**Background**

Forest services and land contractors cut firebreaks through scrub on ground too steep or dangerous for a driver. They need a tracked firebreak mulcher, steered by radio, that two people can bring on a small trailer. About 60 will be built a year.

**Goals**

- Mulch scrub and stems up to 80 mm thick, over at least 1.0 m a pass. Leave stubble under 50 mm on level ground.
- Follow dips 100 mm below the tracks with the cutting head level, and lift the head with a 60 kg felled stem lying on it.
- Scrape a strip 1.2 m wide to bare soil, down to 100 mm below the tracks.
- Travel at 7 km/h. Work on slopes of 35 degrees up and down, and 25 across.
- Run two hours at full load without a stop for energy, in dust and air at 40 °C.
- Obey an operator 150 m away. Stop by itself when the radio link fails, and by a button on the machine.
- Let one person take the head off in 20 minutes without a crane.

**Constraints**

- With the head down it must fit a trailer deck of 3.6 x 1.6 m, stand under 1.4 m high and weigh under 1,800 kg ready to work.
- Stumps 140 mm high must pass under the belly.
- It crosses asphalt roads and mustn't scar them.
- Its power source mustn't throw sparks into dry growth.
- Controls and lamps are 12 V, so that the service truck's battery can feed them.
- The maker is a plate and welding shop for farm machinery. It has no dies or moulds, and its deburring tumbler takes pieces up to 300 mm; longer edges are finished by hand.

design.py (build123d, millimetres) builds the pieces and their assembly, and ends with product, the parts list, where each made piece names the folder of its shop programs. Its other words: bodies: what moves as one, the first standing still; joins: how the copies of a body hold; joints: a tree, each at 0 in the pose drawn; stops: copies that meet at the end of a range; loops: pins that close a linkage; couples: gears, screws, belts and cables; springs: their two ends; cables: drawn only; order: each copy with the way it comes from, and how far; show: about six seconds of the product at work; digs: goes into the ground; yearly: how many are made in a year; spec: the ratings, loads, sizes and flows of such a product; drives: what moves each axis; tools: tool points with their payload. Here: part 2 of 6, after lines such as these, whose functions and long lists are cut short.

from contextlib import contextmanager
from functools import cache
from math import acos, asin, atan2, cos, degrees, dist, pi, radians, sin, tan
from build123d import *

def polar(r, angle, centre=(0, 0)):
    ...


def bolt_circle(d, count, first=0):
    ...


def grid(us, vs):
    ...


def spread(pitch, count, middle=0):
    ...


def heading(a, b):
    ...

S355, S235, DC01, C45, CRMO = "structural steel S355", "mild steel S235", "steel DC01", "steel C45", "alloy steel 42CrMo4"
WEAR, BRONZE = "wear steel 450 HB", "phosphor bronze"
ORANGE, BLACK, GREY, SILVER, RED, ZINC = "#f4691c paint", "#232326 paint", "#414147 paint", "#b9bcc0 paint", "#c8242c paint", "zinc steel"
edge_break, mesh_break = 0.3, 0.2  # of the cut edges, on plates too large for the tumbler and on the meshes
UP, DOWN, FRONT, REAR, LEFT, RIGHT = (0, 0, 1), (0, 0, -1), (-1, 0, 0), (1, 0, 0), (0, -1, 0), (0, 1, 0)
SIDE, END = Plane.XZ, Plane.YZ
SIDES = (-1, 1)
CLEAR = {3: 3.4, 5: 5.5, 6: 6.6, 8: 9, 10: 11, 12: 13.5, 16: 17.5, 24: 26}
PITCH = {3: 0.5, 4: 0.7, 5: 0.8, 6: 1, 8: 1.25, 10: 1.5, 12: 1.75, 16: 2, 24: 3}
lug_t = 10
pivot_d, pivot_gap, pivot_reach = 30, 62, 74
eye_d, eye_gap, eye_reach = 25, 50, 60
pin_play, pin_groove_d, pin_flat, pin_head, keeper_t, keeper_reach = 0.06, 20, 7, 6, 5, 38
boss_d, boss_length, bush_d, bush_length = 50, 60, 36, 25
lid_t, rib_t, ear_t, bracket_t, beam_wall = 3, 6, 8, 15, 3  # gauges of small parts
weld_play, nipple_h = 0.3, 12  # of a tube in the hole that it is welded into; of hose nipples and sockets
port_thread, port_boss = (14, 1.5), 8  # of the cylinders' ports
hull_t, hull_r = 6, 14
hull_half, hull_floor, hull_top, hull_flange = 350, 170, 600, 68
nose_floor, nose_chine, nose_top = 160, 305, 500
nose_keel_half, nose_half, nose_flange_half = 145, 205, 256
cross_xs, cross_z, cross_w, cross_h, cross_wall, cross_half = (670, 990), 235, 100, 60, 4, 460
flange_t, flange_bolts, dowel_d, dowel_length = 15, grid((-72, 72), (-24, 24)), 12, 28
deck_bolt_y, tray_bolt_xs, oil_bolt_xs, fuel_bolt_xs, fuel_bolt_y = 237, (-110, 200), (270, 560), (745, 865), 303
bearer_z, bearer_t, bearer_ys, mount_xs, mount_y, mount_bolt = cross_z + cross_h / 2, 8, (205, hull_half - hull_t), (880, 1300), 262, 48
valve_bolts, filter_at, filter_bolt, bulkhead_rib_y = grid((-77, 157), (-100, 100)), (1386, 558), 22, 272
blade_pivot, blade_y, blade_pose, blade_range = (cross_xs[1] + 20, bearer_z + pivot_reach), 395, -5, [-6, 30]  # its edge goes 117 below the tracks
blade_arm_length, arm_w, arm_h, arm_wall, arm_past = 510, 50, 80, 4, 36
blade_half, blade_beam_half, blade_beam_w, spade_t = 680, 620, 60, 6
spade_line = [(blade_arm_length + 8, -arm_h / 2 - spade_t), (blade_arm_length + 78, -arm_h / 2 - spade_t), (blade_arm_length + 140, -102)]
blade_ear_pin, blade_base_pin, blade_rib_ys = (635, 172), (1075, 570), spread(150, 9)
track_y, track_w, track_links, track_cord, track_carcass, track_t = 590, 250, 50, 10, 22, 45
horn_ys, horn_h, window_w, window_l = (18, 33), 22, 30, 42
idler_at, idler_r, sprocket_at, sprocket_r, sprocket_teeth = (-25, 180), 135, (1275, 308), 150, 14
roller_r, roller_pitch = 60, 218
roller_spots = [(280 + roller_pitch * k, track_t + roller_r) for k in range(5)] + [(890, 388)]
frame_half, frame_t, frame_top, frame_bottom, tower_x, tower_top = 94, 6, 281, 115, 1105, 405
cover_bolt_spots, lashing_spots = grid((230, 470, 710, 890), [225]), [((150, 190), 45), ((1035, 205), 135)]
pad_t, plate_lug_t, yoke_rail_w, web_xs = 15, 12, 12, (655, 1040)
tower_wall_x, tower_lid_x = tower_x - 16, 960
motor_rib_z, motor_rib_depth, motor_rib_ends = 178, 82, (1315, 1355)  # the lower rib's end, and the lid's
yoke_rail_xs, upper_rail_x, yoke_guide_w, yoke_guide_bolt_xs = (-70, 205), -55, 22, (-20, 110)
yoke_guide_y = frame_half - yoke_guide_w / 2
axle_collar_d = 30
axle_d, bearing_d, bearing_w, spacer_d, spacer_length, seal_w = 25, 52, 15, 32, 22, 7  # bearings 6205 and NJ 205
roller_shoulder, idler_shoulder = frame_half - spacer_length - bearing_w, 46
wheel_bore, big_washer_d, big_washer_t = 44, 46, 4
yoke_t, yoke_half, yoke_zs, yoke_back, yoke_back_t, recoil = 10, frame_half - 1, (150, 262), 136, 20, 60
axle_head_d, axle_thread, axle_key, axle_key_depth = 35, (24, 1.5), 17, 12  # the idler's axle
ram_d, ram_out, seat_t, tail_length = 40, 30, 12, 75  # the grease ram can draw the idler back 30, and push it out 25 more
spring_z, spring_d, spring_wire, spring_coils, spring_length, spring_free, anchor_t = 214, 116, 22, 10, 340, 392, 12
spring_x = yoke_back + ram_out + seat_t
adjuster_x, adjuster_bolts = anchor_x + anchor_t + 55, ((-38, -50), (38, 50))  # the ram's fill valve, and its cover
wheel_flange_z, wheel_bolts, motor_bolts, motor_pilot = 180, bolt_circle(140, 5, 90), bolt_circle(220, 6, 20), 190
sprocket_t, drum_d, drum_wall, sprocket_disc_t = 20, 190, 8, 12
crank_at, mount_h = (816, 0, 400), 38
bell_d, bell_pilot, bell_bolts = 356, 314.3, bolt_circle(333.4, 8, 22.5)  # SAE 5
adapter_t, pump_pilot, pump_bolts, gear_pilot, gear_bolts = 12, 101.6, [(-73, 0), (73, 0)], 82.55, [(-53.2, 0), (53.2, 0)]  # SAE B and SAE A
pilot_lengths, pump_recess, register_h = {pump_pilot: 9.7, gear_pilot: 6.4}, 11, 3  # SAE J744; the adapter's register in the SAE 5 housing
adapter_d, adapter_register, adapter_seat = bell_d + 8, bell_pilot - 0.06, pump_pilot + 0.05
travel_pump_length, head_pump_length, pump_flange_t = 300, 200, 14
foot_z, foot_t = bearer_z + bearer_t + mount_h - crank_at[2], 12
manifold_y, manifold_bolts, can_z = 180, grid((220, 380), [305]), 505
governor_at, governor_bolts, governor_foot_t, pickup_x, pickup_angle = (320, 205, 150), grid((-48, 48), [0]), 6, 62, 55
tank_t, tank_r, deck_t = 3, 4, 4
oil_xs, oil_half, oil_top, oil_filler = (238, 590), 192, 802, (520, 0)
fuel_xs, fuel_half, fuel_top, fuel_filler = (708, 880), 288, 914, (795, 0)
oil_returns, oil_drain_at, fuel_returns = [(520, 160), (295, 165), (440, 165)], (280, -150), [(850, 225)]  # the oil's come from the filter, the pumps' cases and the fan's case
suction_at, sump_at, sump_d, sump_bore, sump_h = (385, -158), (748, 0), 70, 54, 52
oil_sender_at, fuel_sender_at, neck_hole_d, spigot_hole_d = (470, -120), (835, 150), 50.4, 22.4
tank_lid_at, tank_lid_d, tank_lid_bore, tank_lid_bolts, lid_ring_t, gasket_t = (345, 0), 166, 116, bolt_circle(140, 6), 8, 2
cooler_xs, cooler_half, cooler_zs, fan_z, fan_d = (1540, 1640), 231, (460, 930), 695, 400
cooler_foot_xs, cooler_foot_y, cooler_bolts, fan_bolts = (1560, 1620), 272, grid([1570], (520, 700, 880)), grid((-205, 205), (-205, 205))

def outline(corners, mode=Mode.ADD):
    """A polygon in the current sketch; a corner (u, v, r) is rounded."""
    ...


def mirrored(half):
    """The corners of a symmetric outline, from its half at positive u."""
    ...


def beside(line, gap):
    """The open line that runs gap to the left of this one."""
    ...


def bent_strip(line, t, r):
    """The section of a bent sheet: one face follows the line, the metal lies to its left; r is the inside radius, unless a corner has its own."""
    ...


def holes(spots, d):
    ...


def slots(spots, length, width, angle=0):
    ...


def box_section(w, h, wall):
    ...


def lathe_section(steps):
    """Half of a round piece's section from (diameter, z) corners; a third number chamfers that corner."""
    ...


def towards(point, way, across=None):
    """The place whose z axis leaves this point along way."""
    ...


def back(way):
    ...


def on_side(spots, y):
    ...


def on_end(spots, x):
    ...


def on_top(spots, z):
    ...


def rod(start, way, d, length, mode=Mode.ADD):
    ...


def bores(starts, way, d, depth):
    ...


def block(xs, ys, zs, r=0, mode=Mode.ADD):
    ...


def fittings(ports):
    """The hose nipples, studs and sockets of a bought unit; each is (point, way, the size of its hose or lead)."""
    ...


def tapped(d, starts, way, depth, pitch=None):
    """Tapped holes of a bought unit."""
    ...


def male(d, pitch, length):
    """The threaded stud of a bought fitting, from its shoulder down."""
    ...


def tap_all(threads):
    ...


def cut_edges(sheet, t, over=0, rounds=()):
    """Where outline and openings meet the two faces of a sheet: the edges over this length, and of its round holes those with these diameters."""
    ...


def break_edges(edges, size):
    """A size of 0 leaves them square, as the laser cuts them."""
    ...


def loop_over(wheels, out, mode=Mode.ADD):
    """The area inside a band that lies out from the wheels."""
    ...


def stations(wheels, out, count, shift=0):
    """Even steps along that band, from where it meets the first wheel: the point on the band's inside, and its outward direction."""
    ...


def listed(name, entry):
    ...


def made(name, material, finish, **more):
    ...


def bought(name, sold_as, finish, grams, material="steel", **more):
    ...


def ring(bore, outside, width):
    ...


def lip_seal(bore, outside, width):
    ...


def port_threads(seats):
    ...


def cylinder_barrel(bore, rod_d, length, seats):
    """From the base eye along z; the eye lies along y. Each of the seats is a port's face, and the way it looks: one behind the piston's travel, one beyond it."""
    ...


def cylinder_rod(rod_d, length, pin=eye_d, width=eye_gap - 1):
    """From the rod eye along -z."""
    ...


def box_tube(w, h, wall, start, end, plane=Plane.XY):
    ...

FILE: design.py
# ======================================================================== Rear blade
def arm_tube(start, end, pivots):
    with BuildPart() as part:
        with BuildSketch(END.offset(start)):
            box_section(arm_w, arm_h, arm_wall)
        extrude(amount=end - start)
        bores([(x, -arm_w, 0) for x in pivots], RIGHT, boss_d, 2 * arm_w)
    return part.part


@made("Blade lug", S355, BLACK)
def make_blade_lug():  # leans back from its cross tube, so that the lowered arm clears the tube
    flat = cross_w / 2 - 2 * cross_wall
    with BuildPart() as part:
        with BuildSketch(SIDE):
            with Locations(blade_pivot):
                Circle(36)
            outline([(cross_xs[1] - flat, bearer_z), (cross_xs[1] + flat, bearer_z), polar(35, -10, blade_pivot), polar(35, 160, blade_pivot)])
            holes([blade_pivot], pivot_d)
            holes([polar(keeper_reach, -90, blade_pivot)], 8)
        extrude(amount=lug_t / 2, both=True)
    return part.part


@made("Blade arm", S355, BLACK)
def make_blade_arm():
    return arm_tube(-arm_past, blade_arm_length, [0])


@made("Blade beam", S355, BLACK)
def make_blade_beam():
    return box_tube(blade_beam_w, arm_h, beam_wall, -blade_beam_half, blade_beam_half, SIDE)


@made("Spade", S355, GREY)
def make_spade(edge=edge_break):
    with BuildPart() as part:
        with BuildSketch(SIDE):
            bent_strip(spade_line, spade_t, hull_r)
        extrude(amount=blade_half, both=True)
        break_edges(cut_edges(part, spade_t), edge)
    return part.part


@made("Spade rib", S355, BLACK)
def make_spade_rib():
    root, knee, tip = (p[:2] for p in beside(spade_line, spade_t))
    x, toe = blade_arm_length + blade_beam_w, polar(12, heading(tip, knee), tip)
    with BuildPart() as part:
        with BuildSketch(SIDE):
            outline([(x, root[1]), (*knee, hull_r + spade_t), toe, polar(6, heading(knee, tip) + 90, toe), (x + 8, 20), (x, 20)])
        extrude(amount=rib_t / 2, both=True)
    return part.part


@made("Blade ear", S355, BLACK)
def make_blade_ear(edge=edge_break):
    x, (u, v) = blade_arm_length - 4, blade_ear_pin
    with BuildPart() as part:
        with BuildSketch(SIDE):
            outline([(x - 130, -20, 8), (x, -20), (x, arm_h / 2 + 4, 8), (x + 55, arm_h / 2 + 4, 20), (u + 58, v + 4, 28), (u - 2, v + 52, 28), (x - 130, 25, 8)])
            holes([blade_ear_pin], eye_d)
            holes([polar(keeper_reach, 225, blade_ear_pin)], 8)
        extrude(amount=lug_t / 2, both=True)
        break_edges(cut_edges(part, lug_t), edge)
    return part.part


blade_tip = polar(dist((0, 0), blade_ear_pin), heading((0, 0), blade_ear_pin) + blade_pose, blade_pivot)
BLADE_CYLINDER = "hydraulic cylinder 50/28 x 148, 160 bar, with bushed eyes"
blade_seats = [((30 + port_boss, 0, z), REAR) for z in (72, 335)]


@bought("Blade cylinder barrel", BLADE_CYLINDER, RED, 4200, threads=port_threads(blade_seats))
def make_blade_cylinder_barrel():
    return cylinder_barrel(50, 28, 380, blade_seats)


@bought("Blade cylinder rod", BLADE_CYLINDER, "chrome", 2300)
def make_blade_cylinder_rod():
    return cylinder_rod(28, 480)


# ======================================================================== Track units
track_wheels = [(sprocket_at, sprocket_r), (roller_spots[4], roller_r), (idler_at, idler_r), (roller_spots[5], roller_r)]


@bought("Track", "rubber track 250 x 72 x 50 with steel cores", "#26262a rubber", 52000, "rubber")
def make_track():
    def on_band(shift):
        return [towards((x, 0, z), on_side([polar(1, angle)], 0)[0], on_side([polar(1, angle - 90)], 0)[0]) for (x, z), angle in stations(track_wheels, track_cord, track_links, shift)]

    def tread_bar(s):
        with BuildPart() as bar:
            with BuildSketch(Plane.XY.offset(track_carcass - 10)):
                outline([(-42, s * 17), (-6, s * 17), (24, s * 62), (42, s * 130), (6, s * 130), (-10, s * 72)])
            extrude(amount=track_t - track_carcass + 10, taper=16)
        return bar.part

    with BuildPart() as horn:
        with BuildSketch(SIDE):
            outline([(-14, 3), (-6, -horn_h), (6, -horn_h), (14, 3)])
        extrude(amount=(horn_ys[1] - horn_ys[0]) / 2, both=True)
    bars = {s: tread_bar(s) for s in SIDES}
    with BuildPart() as part:
        with BuildSketch(SIDE):
            loop_over(track_wheels, track_carcass)
            loop_over(track_wheels, 0, Mode.SUBTRACT)
        extrude(amount=track_w / 2, both=True)
        add([spot * bars[s] for s in SIDES for spot in on_band(0.25 * s)])
        with BuildSketch(SIDE):
            loop_over(track_wheels, track_t - 0.01)
        extrude(amount=track_w / 2, both=True, mode=Mode.INTERSECT)
        add([spot * Pos(0, s * sum(horn_ys) / 2, 0) * horn.part for s in SIDES for spot in on_band(0.5)])
        add([spot * Solid.make_box(window_l, window_w, 40, Plane((-window_l / 2, -window_w / 2, -8))) for spot in on_band(0)], mode=Mode.SUBTRACT)
    return part.part


def side_plate_outline():
    x, z = roller_spots[5]
    outline([(-55, frame_top), (-92, 242), (-92, 140), (-62, frame_bottom - 12), (roller_spots[0][0] - 60, frame_bottom), (roller_spots[4][0] - 70, frame_bottom), (roller_spots[4][0], 80),
             (roller_spots[4][0] + 22, 122), (tower_x, 215), (tower_x, tower_top), (x - 34, tower_top), (x - 100, frame_top)])
    with Locations(*roller_spots):
        Circle(33)
    holes(roller_spots, CLEAR[12])


def blade_pin_slot():
    """The way out for the blade's pin with its keeper, and in for a driver."""
    slots([polar(keeper_reach / 2 - 6, -90, blade_pivot)], keeper_reach + 42, 50, 90)


@made("Inner track plate", S355, GREY)
def make_inner_track_plate(edge=edge_break):
    with BuildPart() as part:
        with BuildSketch(SIDE):
            side_plate_outline()
            holes([idler_at], 22)
            holes([(x + u, cross_z + v) for x in cross_xs for u, v in flange_bolts], CLEAR[12])
            blade_pin_slot()
            slots([(350, 205)], 250, 80)  # let mud out
            slots([(830, 205)], 105, 80)
        extrude(amount=frame_t / 2, both=True)
        break_edges(cut_edges(part, frame_t), edge)
    return part.part


@made("Outer track plate", S355, "#5b5755 paint")
def make_outer_track_plate(edge=edge_break):
    with BuildPart() as part:
        with BuildSketch(SIDE):
            side_plate_outline()
            holes([idler_at], 22)
            holes(cover_bolt_spots, CLEAR[10])
        extrude(amount=frame_t / 2, both=True)
        break_edges(cut_edges(part, frame_t), edge)
    return part.part


@made("Frame top", S355, GREY)
def make_frame_top(edge=edge_break):
    with BuildPart() as part:
        with BuildSketch(SIDE):
            bent_strip([(tower_wall_x, tower_top - frame_t), (tower_wall_x, frame_top - frame_t), (-45, frame_top - frame_t)][::-1], frame_t, hull_r)
        extrude(amount=frame_half, both=True)
        with BuildSketch(Plane.XY.offset(frame_top)):
            with Locations((0, 0)):
                RectangleRounded(310, 76, 15)  # the idler rises through here
            with Locations((adjuster_x, 0)):
                RectangleRounded(70, 60, 15)
            with Locations(*[(adjuster_x + u, v) for u, v in adjuster_bolts], *grid(yoke_guide_bolt_xs, (-yoke_guide_y, yoke_guide_y))):
                Circle(CLEAR[8] / 2)
        extrude(amount=-frame_t, mode=Mode.SUBTRACT)
        break_edges(cut_edges(part, frame_t), edge)
    return part.part


@made("Adjuster cover", S355, GREY)
def make_adjuster_cover():
    with BuildPart() as part:
        with BuildSketch():
            RectangleRounded(104, 128, 12)
            holes(adjuster_bolts, CLEAR[8])
        extrude(amount=lid_t)
    return part.part


@made("Plate lug", S355, GREY)
def make_plate_lug():  # hangs from the frame's top
    drop = frame_top - frame_t - cover_bolt_spots[0][1]
    with BuildPart() as part:
        with BuildSketch(SIDE):
            outline(mirrored([(14, drop), (14, -18, 10)]))
            holes([(0, 0)], 10)
        extrude(amount=plate_lug_t / 2, both=True)
    return part.part


@made("Spring anchor", S355, GREY)
def make_spring_anchor():
    with BuildPart() as part:
        with BuildSketch(END):
            outline(mirrored([(frame_half, frame_top - frame_t), (frame_half, 170), (32, 170, 4), (26, 152, 4)]))
            holes([(0, spring_z)], 25)  # guides the adjuster's tail
        extrude(amount=anchor_t)
    return part.part


@made("Anchor rib", S355, GREY)
def make_anchor_rib():  # ties the anchor's free edge to the frame's top
    with BuildPart() as part:
        with BuildSketch(SIDE):
            outline([(0, 0), (-130, 0), (-130, -8), (-8, -96), (0, -96)])
        extrude(amount=frame_t / 2, both=True)
    return part.part


@made("Frame web", S355, GREY)
def make_frame_web():  # keeps the frame square behind each of the hull's flanges
    with BuildPart() as part:
        with BuildSketch(END):
            outline(mirrored([(frame_half, frame_top - frame_t), (frame_half, 140)]))
            slots([(0, 207)], 110, 70)
        extrude(amount=frame_t)
    return part.part


@made("Yoke rail", S355, GREY)
def make_yoke_rail():
    with BuildPart() as part:
        with BuildSketch(END.offset(yoke_rail_xs[0])):
            Rectangle(yoke_rail_w, yoke_rail_w)
        extrude(amount=yoke_rail_xs[1] - yoke_rail_xs[0])
    return part.part


@made("Yoke guide", S355, GREY)
def make_yoke_guide():  # the upper rail, bevel-welded to its side plate and ground flush; it takes the idler's load, and the frame's top is screwed to it
    with BuildPart() as part:
        with BuildSketch(END.offset(upper_rail_x)):
            Rectangle(yoke_guide_w, yoke_rail_w)
        extrude(amount=yoke_rail_xs[1] - upper_rail_x)
        bores(on_top(grid(yoke_guide_bolt_xs, [0]), yoke_rail_w / 2), DOWN, 8, yoke_rail_w)
    return part.part


def motor_rib_tail(end):
    """The corners of a rib's part behind the frame: its foot on the motor plate, and its edge, which clears the sprocket."""
    foot = frame_half + frame_t
    return [(end, foot), (end, foot - 22, 10), (end - 130, foot - motor_rib_depth, 40)]


@made("Tower lid", S355, GREY)
def make_tower_lid(edge=edge_break):  # closes the frame's tower, and runs on as the motor plate's upper rib
    foot = frame_half + frame_t
    with BuildPart() as part:
        with BuildSketch():
            outline([(tower_lid_x, frame_half), (tower_x + 1, frame_half), (tower_x + 1, foot), *motor_rib_tail(motor_rib_ends[1]), (tower_x, foot - motor_rib_depth, 25), (tower_x, -frame_half), (tower_lid_x, -frame_half)])
            slots([(sprocket_at[0], foot)], 70, 28)  # bridges the motor's pilot and its top screw
        extrude(amount=frame_t / 2, both=True)
        break_edges(cut_edges(part, frame_t), edge)
    return part.part


@made("Motor rib", S355, GREY)
def make_motor_rib():  # the motor plate's lower rib, from the frame's last web
    x, foot, plate_end = web_xs[1] + frame_t, frame_half + frame_t, tower_x + 29
    with BuildPart() as part:
        with BuildSketch():
            outline([(x, frame_half), (plate_end, frame_half), (plate_end, foot), *motor_rib_tail(motor_rib_ends[0]), (x, foot - motor_rib_depth)])
        extrude(amount=frame_t / 2, both=True)
    return part.part


@made("Frame pad", S355, GREY)
def make_frame_pad():
    with BuildPart() as part:
        with BuildSketch(SIDE):
            RectangleRounded(194, 88, 10)
            holes(flange_bolts, CLEAR[12])
            holes([(0, 0)], dowel_d + 0.2)
        extrude(amount=pad_t / 2, both=True)
    return part.part


@made("Motor plate", S355, GREY)
def make_motor_plate(edge=edge_break):  # boxed to the frame by two ribs: the track's 29 kN at the recoil's stop give 215 MPa at the frame's end
    (x, z), r = sprocket_at, sprocket_r - 8
    with BuildPart() as part:
        with BuildSketch(SIDE):
            outline([(cross_xs[1] - 97, cross_z - 44, 10), (x - 60, z - r), (x, z - r), (x, z + r), (x - 100, z + r, 40), (cross_xs[1] - 20, tower_top - 10, 30), (cross_xs[1] - 97, cross_z + 50, 30)])
            with Locations(sprocket_at):
                Circle(r)
            holes([sprocket_at], motor_pilot + 1)
            holes([(x + u, z + v) for u, v in motor_bolts], CLEAR[12])
            blade_pin_slot()
            holes([(cross_xs[1] + u, cross_z + v) for u, v in flange_bolts], CLEAR[12])
            slots([(cross_xs[1], cross_z)], dowel_d + 4, dowel_d + 0.3)
        extrude(amount=pad_t / 2, both=True)
        break_edges(cut_edges(part, pad_t), edge)
    return part.part


@bought("Lashing ring", "weld-on lashing ring 1 t", BLACK, 220)
def make_lashing_ring():
    with BuildPart() as part:
        with BuildSketch(Plane.XY.offset(1)):
            outline([(-18, -14, 6), (0, -27, 14), (36, -27, 14), (54, -14, 14), (54, 14, 14), (36, 27, 14), (0, 27, 14), (-18, 14, 6)])
            outline([(-8, -9, 4), (3, -17, 6), (33, -17, 6), (44, -9, 6), (44, 9, 6), (33, 17, 6), (3, 17, 6), (-8, 9, 4)], Mode.SUBTRACT)
        extrude(amount=10)
        chamfer(part.edges().filter_by(Plane.XY), 2.5)
        block((-28, 2), (-13, 13), (0, 14))
    return part.part


def bearing_bores(shoulder, end):
    """The inside of a roller or idler, from its +z end to its -z end."""
    return [(bearing_d, end, 1), (bearing_d, shoulder), (wheel_bore, shoulder), (wheel_bore, -shoulder), (bearing_d, -shoulder), (bearing_d, -end, 1)]


@made("Roller", C45, BLACK)
def make_roller():
    end, rim, waist = roller_shoulder + bearing_w + seal_w + 2, (horn_ys[1] + 4, 60), 66
    half = [(waist, rim[0]), (2 * roller_r, rim[0], 2), (2 * roller_r, rim[1], 2), (waist, rim[1]), (waist, end, 1)]
    with BuildPart() as part:
        revolve(lathe_section([(c[0], -c[1], *c[2:]) for c in reversed(half)] + half + bearing_bores(roller_shoulder, end)), Axis.Z)
    return part.part


@made("Roller axle", C45, "steel")
def make_roller_axle():
    seat = axle_d + 0.01
    with BuildPart() as part:
        revolve(lathe_section([(0, -frame_half), (seat, -frame_half, 1), (seat, -roller_shoulder), (axle_collar_d, -roller_shoulder), (axle_collar_d, roller_shoulder), (seat, roller_shoulder), (seat, frame_half, 1), (0, frame_half)]), Axis.Z)
        for s in SIDES:
            bores([(0, 0, s * frame_half)], (0, 0, -s), 12, 24)
            bores([(0, 0, s * frame_half)], (0, 0, -s), 10.2, 30)
    return part.part


def sleeve(bore, outside, length):
    with BuildPart() as part:
        revolve(lathe_section([(bore, 0, 0.3), (outside, 0, 0.8), (outside, length, 0.8), (bore, length, 0.3)]), Axis.Z)
    return part.part


@made("Seal sleeve", C45, ZINC)
def make_seal_sleeve():
    return sleeve(axle_d + 0.2, spacer_d, spacer_length)


@made("Idler spacer", C45, "steel")
def make_idler_spacer():
    return sleeve(axle_d + 0.5, spacer_d, 2 * idler_shoulder)


@made("Axle washer", S355, ZINC)
def make_axle_washer():
    with BuildPart() as part:
        with BuildSketch():
            Circle(big_washer_d / 2)
            holes([(0, 0)], 13)
        extrude(amount=big_washer_t)
    return part.part


@listed("Wheel bearing inner ring", {"bought": "BEARING 6205"})
def make_wheel_bearing_inner_ring():
    return ring(axle_d, 33.6, bearing_w)


@listed("Wheel bearing outer ring", {"bought": "BEARING 6205"})
def make_wheel_bearing_outer_ring():
    return ring(33.8, bearing_d, bearing_w)


IDLER_BEARING = "cylindrical roller bearing NJ 205, 25 x 52 x 15, static rating 27 kN"


@bought("Idler bearing inner ring", IDLER_BEARING, "steel", 35)
def make_idler_bearing_inner_ring():
    return ring(axle_d, 33.6, bearing_w)


@bought("Idler bearing outer ring", IDLER_BEARING, "steel", 100)
def make_idler_bearing_outer_ring():  # with its rollers
    return ring(33.8, bearing_d, bearing_w)


@bought("Wheel seal", "radial shaft seal 32 x 52 x 7", "black rubber", 14, "rubber NBR")
def make_wheel_seal():
    return lip_seal(spacer_d, bearing_d, seal_w)


idler_end, idler_rim, idler_web, idler_hub_d, idler_holes, idler_hole_d = idler_shoulder + bearing_w + seal_w + 2, horn_ys[0] - 3, 7, 74, bolt_circle(156, 5), 40
idler_hub_root, idler_nipple_run = (40, 19), 18
idler_hub_lean = heading(idler_hub_root, (idler_hub_d / 2, idler_end))
idler_nipple, idler_nipple_way = on_side([polar(idler_nipple_run, idler_hub_lean, idler_hub_root), polar(1, idler_hub_lean - 90)], 0)


def idler_blank(stock=0):
    """Hub, web and a rim that runs between the guide horns; with stock, as it is cast."""
    r, rim = idler_r + stock, idler_rim + stock
    half = [(0, idler_end + stock), (idler_hub_d / 2, idler_end + stock), (*idler_hub_root, 8), (52, idler_web, 8), (idler_r - 30, idler_web, 8), (r - 22, rim), (r, rim)]
    with BuildPart() as part:
        with BuildSketch(Plane.XZ):
            outline(half + [(r + 0.5, 0)] * bool(stock) + [(c[0], -c[1], *c[2:]) for c in reversed(half)])
        revolve(axis=Axis.Z)
    return part.part


@made("Idler", "ductile iron", BLACK)
def make_idler():
    with BuildPart() as part:
        add(idler_blank())
        chamfer(part.edges().filter_by(GeomType.CIRCLE).group_by(SortBy.RADIUS)[-1], 2)
        revolve(lathe_section([(0, idler_end), (bearing_d + 2, idler_end), (bearing_d, idler_end - 1), *bearing_bores(idler_shoulder, idler_end)[1:-1], (bearing_d, 1 - idler_end), (bearing_d + 2, -idler_end), (0, -idler_end)]), Axis.Z, mode=Mode.SUBTRACT)
        bores(on_top(idler_holes, -idler_rim), UP, idler_hole_d, 2 * idler_rim)
        bores([idler_nipple], back(idler_nipple_way), 6, wheel_bore / 2)
    return part.part


axle_end, axle_thread_length = yoke_half - 0.5, 11


@made("Idler axle", CRMO, ZINC, threads=[{"male": True, "d": axle_thread[0], "pitch": axle_thread[1], "from": [0, 0, axle_thread_length - axle_end], "to": [0, 0, -axle_end]}])
def make_idler_axle():
    """Screwed into the inboard leg at 180 N m, its shoulder clamps inner rings, spacer and sleeve against that leg.
    The outboard seal runs on the axle itself, and the head slides in the outboard leg, so the fork's width doesn't matter."""
    seat, head, shoulder, d, relief = axle_d - 0.01, axle_head_d - 0.04, idler_shoulder + bearing_w, axle_thread[0], axle_thread_length - axle_end
    floor = axle_end - axle_key_depth - 3  # leaves room for the broach's chips
    with BuildPart() as part:
        revolve(lathe_section([(0, -axle_end), (d, -axle_end, 1), (d, relief), (d - 2.3, relief), (d - 2.3, relief + 4), (seat, relief + 4, 0.5), (seat, shoulder), (spacer_d, shoulder, 0.8), (spacer_d, shoulder + 15),
                               (head, shoulder + 18), (head, axle_end, 1), (axle_key, axle_end), (axle_key, floor), (0, floor)]), Axis.Z)
        with BuildSketch(Plane.XY.offset(axle_end)):
            RegularPolygon(axle_key / 2, 6, major_radius=False)
        extrude(amount=-axle_key_depth, mode=Mode.SUBTRACT)
    return part.part


def yoke_leg(seat_d):
    with BuildPart() as part:
        with BuildSketch(SIDE):
            outline([(-62, yoke_zs[0], 8), (yoke_back, yoke_zs[0]), (yoke_back, yoke_zs[1]), (-62, yoke_zs[1], 8)])
            holes([idler_at], seat_d)
            slots([(58, sum(yoke_zs) / 2)], 90, 56)
        extrude(amount=yoke_t / 2, both=True)
    return part.part


@made("Yoke leg", S355, ZINC)
def make_yoke_leg():
    return yoke_leg(axle_head_d)


@made("Tapped yoke leg", S355, ZINC, threads=tapped(axle_thread[0], on_side([idler_at], yoke_t / 2), LEFT, yoke_t, axle_thread[1]))
def make_tapped_yoke_leg():
    return yoke_leg(axle_thread[0])


@made("Yoke back", S355, ZINC)
def make_yoke_back():
    with BuildPart() as part:
        with BuildSketch(END):
            Rectangle(2 * (yoke_half - yoke_t), 90)
            holes([(0, 0)], 24)
        extrude(amount=-yoke_back_t)
    return part.part


ADJUSTER = "grease track adjuster 40 x 55, 400 bar, with spring seat and M24 tail"
tail_end = spring_length + anchor_t + tail_length
fill_thread = tapped(10, [(0, 12, adjuster_x - spring_x)], LEFT, 10, 1)


@bought("Adjuster barrel", ADJUSTER, ZINC, 3900, threads=[{"male": True, "d": 24, "pitch": PITCH[24], "from": [0, 0, spring_length - 10], "to": [0, 0, tail_end]}, *fill_thread])
def make_adjuster_barrel():
    """z = 0 is the spring's seat; the shoulder ends the recoil, and the grease comes in through the tail."""
    shoulder = spring_length - recoil
    with BuildPart() as part:
        revolve(lathe_section([(ram_d + 0.1, -seat_t), (spring_d - 6, -seat_t, 1), (spring_d - 6, 0), (60, 0), (60, 95, 8), (36, 95), (36, shoulder, 1), (24, shoulder), (24, tail_end, 2), (0, tail_end), (0, 80), (ram_d + 0.1, 80)]), Axis.Z)
        tap_all(fill_thread)
    return part.part


@bought("Adjuster ram", ADJUSTER, "chrome", 950, threads=male(24, PITCH[24], yoke_back_t - 2))
def make_adjuster_ram():  # stays as it is pumped out for the track
    length = seat_t + 80
    with BuildPart() as part:
        revolve(lathe_section([(0, 2 - yoke_back_t), (24, 2 - yoke_back_t, 1.5), (24, 0), (ram_d, 0), (ram_d, length, 1), (0, length)]), Axis.Z)
    return part.part


@bought("Fill valve", "fill and release valve M10 x 1 for a track adjuster, with grease nipple", ZINC, 25, threads=male(10, 1, 9))
def make_fill_valve():
    with BuildPart() as part:
        revolve(lathe_section([(0, -9), (10, -9), (10, 0), (4.5, 0), (4.5, 17), (6.5, 19), (4.5, 21), (0, 21)]), Axis.Z)
        with BuildSketch():
            RegularPolygon(7, 6, major_radius=False)
        extrude(amount=12)
    return part.part


@made("Track spring", "spring steel", RED)
def make_track_spring():  # hot-coiled and preset, ends ground: 720 MPa at the recoil's stop, where EN 13906-1 allows 830
    return ring(spring_d - 2 * spring_wire, spring_d, spring_length)


WHEEL_MOTOR = "radial piston wheel motor 322 cc, 250 bar, 325 peak, with spring-applied brake"
wheel_threads = tapped(12, on_top(wheel_bolts, wheel_flange_z), DOWN, 15)


def wheel_ports(s):
    """They look inboard from the port block, between the raised blade arm and the lowered blade cylinder."""
    return {name: ((u, -s * v, -49), DOWN, d) for name, u, v, d in (("A", -72, 97, 21), ("B", -102, 97, 21), ("brake", -130, 88, 10), ("drain", -130, 110, 10))}


def wheel_case_threads(s):
    return tapped(12, on_top([(u, -s * v) for u, v in motor_bolts], -pad_t), DOWN, 15)


def wheel_motor_case(s):
    """z = 0 is the motor plate's outer face; the flange lies behind the plate."""
    with BuildPart() as part:
        revolve(lathe_section([(0, -50), (motor_pilot, -50, 8), (motor_pilot, -pad_t - 15), (245, -pad_t - 15, 2), (245, -pad_t), (motor_pilot, -pad_t), (motor_pilot, 0, 1), (170, 0), (170, 100, 6), (130, 120), (130, wheel_flange_z - 17),
                               (60.2, wheel_flange_z - 17), (60.2, 60), (0, 60)]), Axis.Z)
        block((-142, -20), (-s * 78, -s * 121), (-49, -19))
        fittings(wheel_ports(s))
        tap_all(wheel_case_threads(s))
    return part.part


@bought("Left wheel motor case", WHEEL_MOTOR + ", left", BLACK, 21000, threads=wheel_case_threads(-1))
def make_left_wheel_motor_case():
    return wheel_motor_case(-1)


@bought("Right wheel motor case", WHEEL_MOTOR + ", right", BLACK, 21000, threads=wheel_case_threads(1))
def make_right_wheel_motor_case():
    return wheel_motor_case(1)


def wheel_motor_hub():
    z = wheel_flange_z
    with BuildPart() as part:
        revolve(lathe_section([(0, 60.2), (60, 60.2), (60, z - 16), (170, z - 16), (170, z), (92, z), (92, z + 18, 2), (62, z + 18), (56, z + 24), (0, z + 24)]), Axis.Z)
        tap_all(tapped(12, on_top(wheel_bolts, z), DOWN, 16))
    return part.part


@bought("Left wheel motor hub", WHEEL_MOTOR + ", left", "#d9a23a paint", 5000, threads=wheel_threads)
def make_left_wheel_motor_hub():
    return wheel_motor_hub()


@bought("Right wheel motor hub", WHEEL_MOTOR + ", right", "#d9a23a paint", 5000, threads=wheel_threads)
def make_right_wheel_motor_hub():
    return wheel_motor_hub()


@made("Sprocket ring", WEAR, BLACK)
def make_sprocket_ring(edge=edge_break):
    with BuildPart() as part:
        with BuildSketch():
            Circle(sprocket_r)
            with PolarLocations(0, sprocket_teeth):
                outline([(sprocket_r - 4, -16), (sprocket_r + 20, -7, 5), (sprocket_r + 20, 7, 5), (sprocket_r - 4, 16)])
            holes([(0, 0)], drum_d - 2 * drum_wall)
        extrude(amount=sprocket_t / 2, both=True)
        break_edges(cut_edges(part, sprocket_t), edge)
    return part.part


disc_y = wheel_flange_z - frame_half - frame_t


@made("Sprocket drum", S355, BLACK)
def make_sprocket_drum():
    return ring(drum_d - 2 * drum_wall, drum_d, disc_y - sprocket_t / 2)


@made("Sprocket disc", S355, GREY)
def make_sprocket_disc():
    with BuildPart() as part:
        with BuildSketch():
            Circle(106)
            holes([(0, 0)], 92.6)
            holes(wheel_bolts, CLEAR[12])
        extrude(amount=sprocket_disc_t)
    return part.part


# ======================================================================== Power unit
engine_feet = [(x - crank_at[0], s * mount_y) for x in mount_xs for s in SIDES]
engine_threads = tapped(10, on_end(bell_bolts, 0), REAR, 18) + tapped(10, on_end(bolt_circle(222.3, 4, 45), 40), REAR, 16) + [t for s in SIDES for t in tapped(8, on_side(manifold_bolts, s * manifold_y), (0, -s, 0), 16)]
pickup_way = (0, *polar(1, pickup_angle))
pickup_seat = (pickup_x, *polar(bell_d / 2, pickup_angle))

engine_threads += tapped(6, [(governor_at[0] + u, governor_at[1], governor_at[2] + v) for u, v in governor_bolts], LEFT, 12) + tapped(16, [pickup_seat], back(pickup_way), 22, 1.5)
engine_ports = {"fuel": ((470, 168, 230), UP, 14), "return": ((200, 170, 180), FRONT, 14), "hot": ((518, -100, 350), UP, 32), "cold": ((545, 108, 100), REAR, 32),
                "starter": ((110, -190, 130), FRONT, 12), "earth": ((45, -bell_d / 2, 0), LEFT, 12), "loom": ((200, 170, 110), FRONT, 10), "relays": ((150, -190, 156), UP, 8),
                "governor": ((200, 180, 80), FRONT, 6), "pickup": ((200, 150, 145), FRONT, 6), "level": ((200, 190, 150), FRONT, 6)}


@bought("Engine", "water-cooled four-cylinder turbo diesel engine 35.3 kW at 2600 rpm, SAE 5 housing, with 12 V starter and 40 A alternator", "#2f3236 paint", 142000, "cast iron", threads=engine_threads)
def make_engine():
    with BuildPart() as part:
        rod((0, 0, 0), REAR, bell_d, 88)
        bores([(0, 0, 0)], REAR, bell_pilot, 40)  # the flywheel's face
        block((88, 545), (-130, 130), (-112, 250), 12)  # crankcase
        block((240, 520), (-112, 112), (-205, -100), 20)  # sump
        block((100, 535), (-112, 112), (240, 350), 8)  # head
        block((112, 520), (-78, 78), (340, 412), 18)  # rocker cover
        for s in SIDES:
            block((190, 410), (0, s * manifold_y), (280, 330), 6)  # manifolds
            for x in spread(98, 4, 318):
                rod((x, 0, 300), (0, s, 0), 44, 150)
                block((x - 5, x + 5), (0, s * 138), (-60, 230))
        for x, y in engine_feet:
            block((x - 28, x + 28), (y / 2, y * 1.06), (foot_z, foot_z + foot_t))
            block((x - 28, x + 28), (y / 2, y * 0.65), (foot_z, -10))
        rod((88, -172, 62), REAR, 96, 190)  # starter
        rod((110, -190, 130), REAR, 52, 110)
        rod((400, -180, 190), REAR, 126, 140)  # alternator
        block((200, 420), (120, 205), (70, 220), 10)  # injection pump
        rod((330, -120, 20), LEFT, 82, 130)  # oil filter
        rod((470, 168, 90), UP, 78, 140)  # fuel filter
        rod((430, 0, 400), UP, 44, 34)  # oil filler
        for y, z, d in ((0, 0, 150), (0, 215, 120), (-180, 190, 70)):  # pulleys
            rod((535, y, z), REAR, 36, 24)
            rod((552, y, z), REAR, d, 20)
        fittings(engine_ports)
        bores(on_top(engine_feet, foot_z), UP, CLEAR[12], foot_t)
        tap_all(engine_threads)
    return part.part


governor_ports, pickup_ports = {"plug": ((-30, 26, -36), DOWN, 6)}, {"plug": ((0, 0, 20), UP, 6)}


@bought("Throttle actuator", "proportional governor actuator 12 V 2 A for the injection pump, spring return to idle", "aluminium", 900, "aluminium")
def make_throttle_actuator():  # works the governor's shaft through its foot
    with BuildPart() as part:
        block((-58, 58), (0, governor_foot_t), (-20, 20))
        block((-38, 38), (0, 48), (-36, 36), 4)
        fittings(governor_ports)
        bores(on_side(governor_bolts, 0), RIGHT, CLEAR[6], governor_foot_t)
    return part.part


@bought("Speed pickup", "Hall speed sensor 12 V, M16 x 1.5", "black plastic", 60, "PA6", threads=male(16, 1.5, 20))
def make_speed_pickup():  # counts the teeth of the starter ring
    with BuildPart() as part:
        rod((0, 0, -20), UP, 16, 40)
        with BuildSketch():
            RegularPolygon(11, 6, major_radius=False)
        extrude(amount=8)
        fittings(pickup_ports)
    return part.part


mount_threads = tapped(12, [(0, 0, mount_h)], DOWN, 18)


@bought("Engine mount", "flanged captive rubber engine mount 70 x 38, M12, with a steel cap that snubs at 3 mm every way", "black rubber", 450, threads=mount_threads)
def make_engine_mount():  # engine and pumps stand 15 and more clear of the hull, and 22 of the fuel tank
    with BuildPart() as part:
        with BuildSketch():
            SlotOverall(2 * mount_bolt + 28, 72)
            holes([(-mount_bolt, 0), (mount_bolt, 0)], CLEAR[8])
        extrude(amount=4)
        revolve(lathe_section([(0, 4), (62, 4), (62, 14), (70, 14), (70, mount_h, 8), (0, mount_h)]), Axis.Z)
        tap_all(mount_threads)
    return part.part


@bought("Pump coupling", "flexible flange coupling SAE 7.5 inch, hub for 13 teeth 16/32", "black plastic", 1400, "PA6-GF30")
def make_pump_coupling():
    with BuildPart() as part:
        rod((40, 0, 0), FRONT, 241.3, 10)
        rod((40, 0, 0), FRONT, 90, 36)
        bores([(0, 0, 0)], REAR, 22.2, 40)
        bores(on_end(bolt_circle(222.3, 4, 45), 40), FRONT, CLEAR[10], 10)
    return part.part


@made("Pump adapter", S355, BLACK)
def make_pump_adapter():  # its register for the SAE 5 housing and its seat for the SAE B pump are turned in one chucking
    with BuildPart() as part:
        with BuildSketch(END):
            Circle(adapter_d / 2)
            holes(bell_bolts, CLEAR[10])
        extrude(amount=-adapter_t)
        rod((0, 0, 0), REAR, adapter_register, register_h)
        chamfer(part.edges().group_by(Axis.X)[-1], 0.5)
        bores([(register_h, 0, 0)], FRONT, adapter_seat, adapter_t + register_h)
        chamfer(part.edges().group_by(Axis.X)[0].filter_by(lambda edge: abs(2 * edge.radius - adapter_seat) < 0.01), 1)
        bores(on_end(pump_bolts, register_h), FRONT, 12, adapter_t + register_h)
    return part.part


def pump_flange(bolts, pilot, d):
    """A two-bolt flange whose face is at x = 0 and looks rearward."""
    with BuildSketch(END) as flange:
        SlotOverall(2 * bolts[1][0] + 30, 36)
        Circle(pilot / 2 + 9)
        holes(bolts, CLEAR[d])
    extrude(flange.sketch, amount=-pump_flange_t)
    rod((0, 0, 0), REAR, pilot, pilot_lengths[pilot])


travel_pump_threads = tapped(12, on_end(pump_bolts, -travel_pump_length), REAR, 20)
head_pump_threads = tapped(10, on_end(gear_bolts, -head_pump_length), REAR, 20)
travel_pump_ports = {f"{side} {name}": ((x, s * 72, z), (0, s, 0), d) for s, side in zip(SIDES, ("left", "right")) for name, x, z, d in (("A", -100, -44, 21), ("B", -100, -14, 21), ("drain", -82, 16, 10))}
travel_pump_ports |= {"suction": ((-178, -122, -22), FRONT, 28), "coils": ((-240, -84, 74), FRONT, 8), "loom": ((-95, 82, 74), REAR, 10), "charge": ((-255, 25, -68), DOWN, 12), "case": ((-255, -25, -68), DOWN, 16)}
head_pump_ports = {"A": ((-140, 108, -2), REAR, 24), "B": ((-140, 108, 30), REAR, 24), "drain": ((-140, 108, -30), REAR, 14), "coil": ((-105, -84, 74), REAR, 8), "loom": ((-135, 80, 74), FRONT, 10), "level": ((-135, -84, 74), FRONT, 6),
                   "charge": ((-100, 25, -70), DOWN, 12), "case": ((-100, -25, -70), DOWN, 16), "tank": ((-175, 30, -70), DOWN, 16)}
gear_pump_ports = {"suction": ((-60, -38, -26), LEFT, 28), "P": ((-100, 0, -30), FRONT, 16)}


@bought("Travel pump", "tandem axial piston pump 2 x 18 cc, closed loop, 12 V proportional control, with filtered charge pump and reliefs, SAE B", "#34373c paint", 23000, "cast iron", threads=travel_pump_threads)
def make_travel_pump():
    with BuildPart() as part:
        pump_flange(pump_bolts, pump_pilot, 12)
        rod((0, 0, 0), REAR, 22.2, adapter_t + 34)
        rod((0, 0, 0), FRONT, 112, 70)
        block((-travel_pump_length + 22, -62), (-72, 72), (-68, 62), 12)
        block((-travel_pump_length, -travel_pump_length + 24), (-88, 88), (-62, 62))
        for x in (-110, -225):
            rod((x, -95, 66), RIGHT, 38, 190)  # control coils
        block((-178, -138), (-142, -70), (-42, -2), 4)  # suction elbow
        bores([(-travel_pump_length, 0, 0)], REAR, pump_pilot, pump_recess)
        fittings(travel_pump_ports)
        tap_all(travel_pump_threads)
    return part.part


@bought("Head pump", "axial piston pump 28 cc, closed loop, 12 V proportional control, with reliefs and pressure sender, SAE B", "#34373c paint", 15000, "cast iron", threads=head_pump_threads)
def make_head_pump():
    with BuildPart() as part:
        pump_flange(pump_bolts, pump_pilot, 12)
        rod((0, 0, 0), FRONT, 112, 70)
        block((-head_pump_length, -62), (-76, 76), (-70, 64), 4)
        rod((-120, -95, 66), RIGHT, 38, 190)
        block((-176, -140), (70, 126), (-42, 47), 2)  # port elbows
        bores([(-head_pump_length, 0, 0)], REAR, gear_pilot, pump_recess)
        fittings(head_pump_ports)
        tap_all(head_pump_threads)
    return part.part


@bought("Gear pump", "gear pump 8 cc, 200 bar, SAE A", "aluminium", 2800, "aluminium")
def make_gear_pump():
    with BuildPart() as part:
        pump_flange(gear_bolts, gear_pilot, 10)
        block((-100, -pump_flange_t + 1), (-38, 38), (-62, 42), 6)
        fittings(gear_pump_ports)
    return part.part


valve_foot_t = 10
valve_xs, cylinder_ways = spread(50, 4, 40), ("left A", "left B", "right B", "right A")
valve_ports = {f"{axis} {way}": ((x, y, 118), UP, 12) for axis, x in zip(("flap", "pitch", "lift", "blade"), valve_xs) for way, y in zip(cylinder_ways, spread(20, 4)) if axis != "flap" or y > 0}
valve_ports |= {name: ((145, y, 32), REAR, d) for (name, d), y in zip((("left brake", 10), ("fan A", 21), ("fan B", 21), ("P", 16), ("T", 21), ("right brake", 10)), spread(28, 6))}
valve_ports["coils"] = ((valve_xs[0], -20, 118), UP, 10)


accumulator_seat = (-40, -136, 62)
valve_threads = tapped(18, [accumulator_seat], DOWN, 14, 1.5)


# A priority valve gives the cylinders what their regulators pass, 10 L a minute at the most, and the fan the rest of the gear pump's 20
# Float: a seat valve joins the lift cylinders' piston sides to the accumulator, past the counterbalance valve, and their rod sides to the tank
@bought("Valve block", "solenoid valve block 12 V, relief 160 bar: priority valve, four 4/3 sections with counterbalance valves and two-way flow regulators of 2, 6, 7 and 10 L a minute, float, brake and fan valves",
        "aluminium", 12500, "aluminium", threads=valve_threads)
def make_valve_block():
    with BuildPart() as part:
        block((-88, 168), (-112, 112), (0, valve_foot_t))
        block((-65, 145), (-92, 92), (0, 62))
        block((-60, -20), (-152, -92), (42, 62))
        for x in valve_xs:
            block((x - 23, x + 23), (-40, 40), (60, 118), 2)
            rod((x, -105, 94), RIGHT, 42, 210)
            rod((x, 92, 44), RIGHT, 22, 28)  # flow regulators
        for x in valve_xs[1:]:
            rod((x, -92, 46), LEFT, 32, 48)  # float, brake and fan valves
        fittings(valve_ports)
        bores(on_top(valve_bolts, 0), UP, CLEAR[6], valve_foot_t)
        tap_all(valve_threads)
    return part.part


@bought("Accumulator", "diaphragm accumulator 0.75 L, 210 bar, charged to 42 bar, with a long M18 x 1.5 stem", BLACK, 2800, threads=male(18, 1.5, 12))
def make_accumulator():  # in float it and the springs carry two thirds of the head at 48 bar; fully down it stands at 62, and the skids still press on the ground
    with BuildPart() as part:
        with BuildSketch(Plane.XZ):
            outline([(0, -12), (9, -12), (9, 0), (14, 0), (14, 70), (60, 70, 45), (60, 195, 45), (13, 195), (13, 215), (0, 215)])
        revolve(axis=Axis.Z)
        with BuildSketch():
            RegularPolygon(15, 6, major_radius=False)
        extrude(amount=10)
    return part.part


def engine_can(s, d, front):
    """A canister along x, on a foot that bolts to a manifold."""
    block((200, 400), (s * manifold_y, s * (manifold_y + 5)), (290, can_z))
    revolve(Plane.XY.offset(can_z) * Pos(0, s * manifold_y) * Face(Wire.make_polygon([(front, 0), (front, d / 2 - 14), (front + 14, d / 2), (446, d / 2), (460, d / 2 - 14), (460, 0)])), Axis((0, s * manifold_y, can_z), REAR))
    rod((300, s * (manifold_y - 28), 330), UP, 46, can_z - 330)  # its pipe, on the manifold's flange
    bores(on_side(manifold_bolts, s * manifold_y), (0, s, 0), CLEAR[8], 5)


@bought("Air cleaner", "dry air cleaner 6 inch with pre-cleaner and bracket", "black plastic", 2200, "PP")
def make_air_cleaner():
    with BuildPart() as part:
        engine_can(1, 160, 100)
        for x in (190, 370):
            rod((x, manifold_y, can_z), REAR, 166, 20)
        rod((152, manifold_y - 20, can_z), UP, 56, 120)
        with Locations((152, manifold_y - 20, can_z + 125)):
            Cone(62, 36, 34)
    return part.part


@bought("Silencer", "exhaust silencer with spark arrester, heat shield and bracket", "#2b2c2f paint", 5200)
def make_silencer():
    with BuildPart() as part:
        engine_can(-1, 150, 160)  # 96 clear of the fuel tank
        rod((330, -manifold_y, can_z), LEFT, 48, 110)
        bores([(330, -manifold_y - 110, can_z)], RIGHT, 44, 60)
    return part.part


# ======================================================================== Tanks
def tank_shell(xs, half, height, necks, lid_at=None, edge=0):
    with BuildPart() as part:
        with BuildSketch(END.offset(xs[0])):
            bent_strip([(half, 0), (half, height), (-half, height), (-half, 0)], tank_t, tank_r)
        extrude(amount=xs[1] - xs[0])
        bores(on_top(necks, height), DOWN, neck_hole_d, tank_t)
        if lid_at:
            bores(on_top([lid_at], height), DOWN, tank_lid_d - 12, tank_t)
        break_edges(cut_edges(part, tank_t), edge)
    return part.part


def tank_end(half, height, edge=0):
    with BuildPart() as part:
        with BuildSketch(END):
            outline(mirrored([(half - tank_t - 0.1, 0), (half - tank_t - 0.1, height - tank_t - 0.1, tank_r)]))
        extrude(amount=tank_t / 2, both=True)
        break_edges(cut_edges(part, tank_t), edge)
    return part.part


def deck(xs, half, bolts):
    outline([(xs[0], -half, 8), (xs[1], -half, 8), (xs[1], half, 8), (xs[0], half, 8)])
    holes(bolts, CLEAR[8])


@made("Oil tank shell", S235, BLACK)
def make_oil_tank_shell(edge=edge_break):  # 38 L
    return tank_shell(oil_xs, oil_half, oil_top - nose_top - deck_t, [oil_filler, oil_sender_at], tank_lid_at, edge=edge)


@made("Oil tank end", S235, BLACK)
def make_oil_tank_end(edge=edge_break):
    return tank_end(oil_half, oil_top - nose_top - deck_t, edge=edge)


@made("Oil tank floor", S235, BLACK)
def make_oil_tank_floor(edge=edge_break):
    with BuildPart() as part:
        with BuildSketch():
            deck((oil_xs[0] - 3, oil_xs[1] + 3), nose_flange_half, grid(oil_bolt_xs, (-deck_bolt_y, deck_bolt_y)))
            holes([*oil_returns, oil_drain_at], spigot_hole_d)
            holes([suction_at], neck_hole_d)
        extrude(amount=deck_t)
        break_edges(cut_edges(part, deck_t), edge)
    return part.part


@made("Fuel tank shell", S235, BLACK)
def make_fuel_tank_shell(edge=edge_break):  # 27.5 L
    return tank_shell(fuel_xs, fuel_half, fuel_top - hull_top - deck_t, [fuel_filler, fuel_sender_at], edge=edge)


@made("Fuel tank end", S235, BLACK)
def make_fuel_tank_end(edge=edge_break):
    return tank_end(fuel_half, fuel_top - hull_top - deck_t, edge=edge)


@made("Fuel tank floor", S235, BLACK)
def make_fuel_tank_floor(edge=edge_break):
    with BuildPart() as part:
        with BuildSketch():
            deck((fuel_xs[0] - 2, fuel_xs[1] + 2), fuel_bolt_y + 18, grid(fuel_bolt_xs, (-fuel_bolt_y, fuel_bolt_y)))
            holes(fuel_returns, spigot_hole_d)
            holes([sump_at], sump_bore + 8.4)
        extrude(amount=deck_t)
        break_edges(cut_edges(part, deck_t), edge)
    return part.part


neck_thread = {"d": 56, "pitch": 2, "from": [0, 0, 26], "to": [0, 0, 12]}


@made("Filler neck", S355, BLACK, threads=[{"male": True, **neck_thread}])
def make_filler_neck():  # the same neck takes the level senders and the suction cock
    with BuildPart() as part:
        revolve(lathe_section([(42, -tank_t), (50, -tank_t), (50, 0), (60, 0), (60, 7), (52, 7), (52, 12), (56, 12), (56, 26, 1.5), (42, 26)]), Axis.Z)
    return part.part


@bought("Filler cap", "vented filler cap M56 x 2 with gasket", "#c8242c plastic", 60, "PA6", threads=[{"male": False, **neck_thread}])
def make_filler_cap():
    with BuildPart() as part:
        revolve(lathe_section([(56, 12), (70, 12), (70, 36, 3), (0, 36), (0, 26), (56, 26)]), Axis.Z)
        block((-30, 30), (-5, 5), (34, 48), 2)
    return part.part


def neck_nut():
    revolve(lathe_section([(56, 12), (68, 12), (68, 34, 2), (0, 34), (0, 26), (56, 26)]), Axis.Z)


sender_ports = {"plug": ((34, 0, 27), REAR, 6)}


@bought("Level sender", "tube level sender 280 long, 10 to 180 ohms, with union nut M56 x 2", "black plastic", 240, "aluminium", threads=[{"male": False, **neck_thread}])
def make_level_sender():
    with BuildPart() as part:
        neck_nut()
        rod((0, 0, 26), DOWN, 24, 306)
        fittings(sender_ports)
    return part.part


suction_ports = {name: ((s * 22, 0, 122), (s, 0, 0), 28) for name, s in (("front", -1), ("rear", 1))}


@bought("Suction cock", "tank suction strainer 125 micron with ball cock 25 and two hose tails 19, union nut M56 x 2", "aluminium", 850, "aluminium", threads=[{"male": False, **neck_thread}])
def make_suction_cock():  # the strainer stands 20 clear of the sludge; drawn open, as one piece
    with BuildPart() as part:
        neck_nut()
        rod((0, 0, 26), DOWN, 30, 50)
        rod((0, 0, -24), DOWN, 40, 110)
        block((-22, 22), (-22, 22), (32, 144), 4)
        rod((0, 0, 62), FRONT, 12, 32)
        block((-34, -30), (-8, 8), (50, 98))  # lever
        fittings(suction_ports)
        bores([(0, 0, 130)], DOWN, 25, 170)
        bores([(0, -20, -34)], RIGHT, 16, 40)
        bores([(-22 - nipple_h, 0, 122)], REAR, 19, 44 + 2 * nipple_h)
    return part.part


spigot_thread = {"d": 18, "pitch": 1.5, "from": [0, 0, 26], "to": [0, 0, 14]}


@made("Hose spigot", S355, BLACK, threads=[{"male": True, **spigot_thread}])
def make_hose_spigot():  # ISO 8434-1 12L, with its 24 degree cone, for a swivel nut
    with BuildPart() as part:
        revolve(lathe_section([(10, -deck_t), (22, -deck_t), (22, 0), (28, 0), (28, 10), (15.6, 10), (15.6, 14), (18, 14), (18, 26, 1), (14.3, 26), (12, 20.6), (12, 19), (10, 19)]), Axis.Z)
    return part.part


@bought("Drain cap", "blanking cap with cone, ISO 8434-1 12L, M18 x 1.5", ZINC, 45, threads=[{"male": False, **spigot_thread}])
def make_drain_cap():  # reached through the hose slot, and drains through the nose's floor
    with BuildPart() as part:
        with BuildSketch(Plane.XY.offset(15)):
            RegularPolygon(11, 6, major_radius=False)
        extrude(amount=17)
        bores([(0, 0, 15)], UP, 18, 11)
    return part.part


check_valve_ports = {"hose": ((0, 0, 52), UP, 21)}


@bought("Check valve", "soft-seat check valve 12L, opens at 0.3 bar, FKM, with swivel nut M18 x 1.5", ZINC, 110, threads=[{"male": False, **spigot_thread}])
def make_check_valve():  # lets a return into its tank and nothing out, so that the cock alone shuts the tank off; drawn open, as one piece
    with BuildPart() as part:
        with BuildSketch(Plane.XY.offset(15), Plane.XY.offset(36)):
            RegularPolygon(13.5, 6, major_radius=False)
        extrude(amount=16)
        rod((0, 0, 26), UP, 22, 12)
        fittings(check_valve_ports)
        bores([(0, 0, 15)], UP, spigot_thread["d"], 11)
        bores([(0, 0, 15)], UP, 10, 37 + nipple_h)
    return part.part


sump_thread, sump_outlet, sump_floor = (16, 1.5), (0, sump_d / 2, 26), 10


def sump_blank():
    """z = 0 is the underside of the tank's floor, and z runs down."""
    with BuildPart() as part:
        revolve(lathe_section([(sump_bore, -deck_t), (sump_bore + 8, -deck_t), (sump_bore + 8, 0), (sump_d, 0), (sump_d, sump_h, 2), (0, sump_h), (0, sump_h - sump_floor), (sump_bore, sump_h - sump_floor)]), Axis.Z)
    return part.part


@made("Fuel sump", S355, BLACK)
def make_fuel_sump():  # on the centre line: it stays covered down to 3 L across a slope of 30 degrees
    with BuildPart() as part:
        add(sump_blank())
        bores([sump_outlet], LEFT, sump_thread[0], sump_d / 2 - 10)
        bores([(0, 0, sump_h)], DOWN, sump_thread[0], sump_floor)
    return part.part


@bought("Sump plug", "screw plug DIN 910 M16 x 1.5 with sealing ring", ZINC, 45, threads=male(*sump_thread, 10))
def make_sump_plug():  # lets water and dirt out, through the belly hatch
    with BuildPart() as part:
        revolve(lathe_section([(0, -10), (16, -10), (16, 0), (21, 0), (21, 3), (0, 3)]), Axis.Z)
        with BuildSketch():
            RegularPolygon(8.5, 6, major_radius=False)
        extrude(amount=9)
    return part.part


fuel_cock_ports = {"hose": ((0, 0, 40), UP, 14)}


@bought("Fuel cock", "fuel ball cock M16 x 1.5 with gauze and hose tail 8", "brass", 110, "brass CW617N", threads=male(*sump_thread, 10))
def make_fuel_cock():  # drawn open, as one piece
    with BuildPart() as part:
        rod((0, 0, 0), DOWN, sump_thread[0], 10)
        block((-11, 11), (-11, 11), (0, 40), 2)
        block((-19, -11), (-5, 5), (12, 44))  # lever
        fittings(fuel_cock_ports)
        bores([(0, 0, -10)], UP, 8, 50 + nipple_h)
    return part.part


def lid_disc(bore, bolt_d, t):
    with BuildPart() as part:
        with BuildSketch():
            Circle(tank_lid_d / 2)
            if bore:
                holes([(0, 0)], bore)
            holes(tank_lid_bolts, bolt_d)
        extrude(amount=t)
    return part.part


@made("Lid ring", S235, BLACK)
def make_lid_ring():  # a hand goes through to clean the oil tank
    return lid_disc(tank_lid_bore, 6, lid_ring_t)


@bought("Lid gasket", "flat flange gasket NBR 166 x 116 x 2, six holes", "black rubber", 28, "rubber NBR")
def make_lid_gasket():
    return lid_disc(tank_lid_bore, CLEAR[6], gasket_t)


@made("Tank lid", S235, BLACK)
def make_tank_lid():
    return lid_disc(0, CLEAR[6], deck_t)


filter_threads = tapped(8, on_side([(-filter_bolt, 0), (filter_bolt, 0)], 0), LEFT, 14)
filter_ports = {"out": ((-42, -52, 2), FRONT, 21), "in": ((42, -52, 2), REAR, 21)}


@bought("Oil filter", "spin-on hydraulic filter 10 micron with head", "#e0b020 paint", 1300, threads=filter_threads)
def make_oil_filter():
    with BuildPart() as part:
        block((-42, 42), (-92, 0), (-20, 22), 3)
        rod((0, -52, -19), DOWN, 76, 90)
        fittings(filter_ports)
        tap_all(filter_threads)
    return part.part


# ======================================================================== Cooler and dust screen
cooler_threads = [t for s in SIDES for t in tapped(8, on_side(cooler_bolts, s * cooler_half), (0, -s, 0), 14)] + tapped(8, [(cooler_xs[0], u, fan_z + v) for u, v in fan_bolts], REAR, 14)

cooler_nipples = grid((-150, 150), (-192, 192))
cooler_ports = {name: ((cooler_xs[0], y, fan_z + z), FRONT, d) for (name, d), (y, z) in zip((("oil in", 21), ("hot", 32), ("cold", 32), ("oil out", 21)), cooler_nipples)}
fan_ports = {"A": ((-45, 0, 108), FRONT, 21), "B": ((0, 45, 108), RIGHT, 21), "drain": ((45, 0, 118), REAR, 12)}


@bought("Cooler pack", "aluminium cooler pack for coolant and hydraulic oil, 470 x 462", "#202022 paint", 13000, "aluminium", threads=cooler_threads)
def make_cooler_pack():
    with BuildPart() as part:
        block(cooler_xs, (-cooler_half, cooler_half), cooler_zs)
        with BuildSketch(END.offset(cooler_xs[0])):
            with Locations(*grid(spread(14, 27), [fan_z])):
                Rectangle(8, 370)
        extrude(amount=100, mode=Mode.SUBTRACT)
        rod((1590, 150, cooler_zs[1]), UP, 48, 20)
        fittings(cooler_ports)
        tap_all(cooler_threads)
    return part.part


FAN = "reversible fan 400 mm with shroud and hydraulic gear motor 8 cc, externally drained"


@bought("Fan shroud", FAN, "black plastic", 4200, "PA6")
def make_fan_shroud():
    """From the cooler's face, forward along z."""
    with BuildPart() as part:
        with BuildSketch():
            RectangleRounded(450, 450, 20)
            holes([(0, 0)], fan_d + 8)
            holes(fan_bolts, CLEAR[8])
            holes(cooler_nipples, 42)
        extrude(amount=4)
        revolve(lathe_section([(fan_d + 8, 0), (fan_d + 16, 0), (fan_d + 16, 72), (fan_d + 8, 72)]), Axis.Z)
        with BuildSketch(Plane.XY.offset(66)):
            for d in range(100, fan_d + 10, 30):  # guard
                Circle((fan_d + 110 - d) / 2)
                Circle((fan_d + 110 - d) / 2 - 5, mode=Mode.SUBTRACT)
            Rectangle(fan_d + 10, 24)
            Rectangle(24, fan_d + 10)
        extrude(amount=6)
        rod((0, 0, 62), UP, 90, 70)
        fittings(fan_ports)
        bores([(0, 0, 62)], UP, 16.1, 30)
    return part.part


@bought("Fan wheel", FAN, "black plastic", 900, "PA6")
def make_fan_wheel():
    with BuildPart() as part:
        rod((0, 0, 10), UP, 110, 48)
        rod((0, 0, 58), UP, 16, 33)
        with Locations(*[Rot(0, 0, a) * Pos(fan_d / 4 + 22, 0, 34) * Rot(30, 0, 0) for a in range(0, 360, 45)]):
            Box(fan_d / 2 - 52, 70, 4)
    return part.part
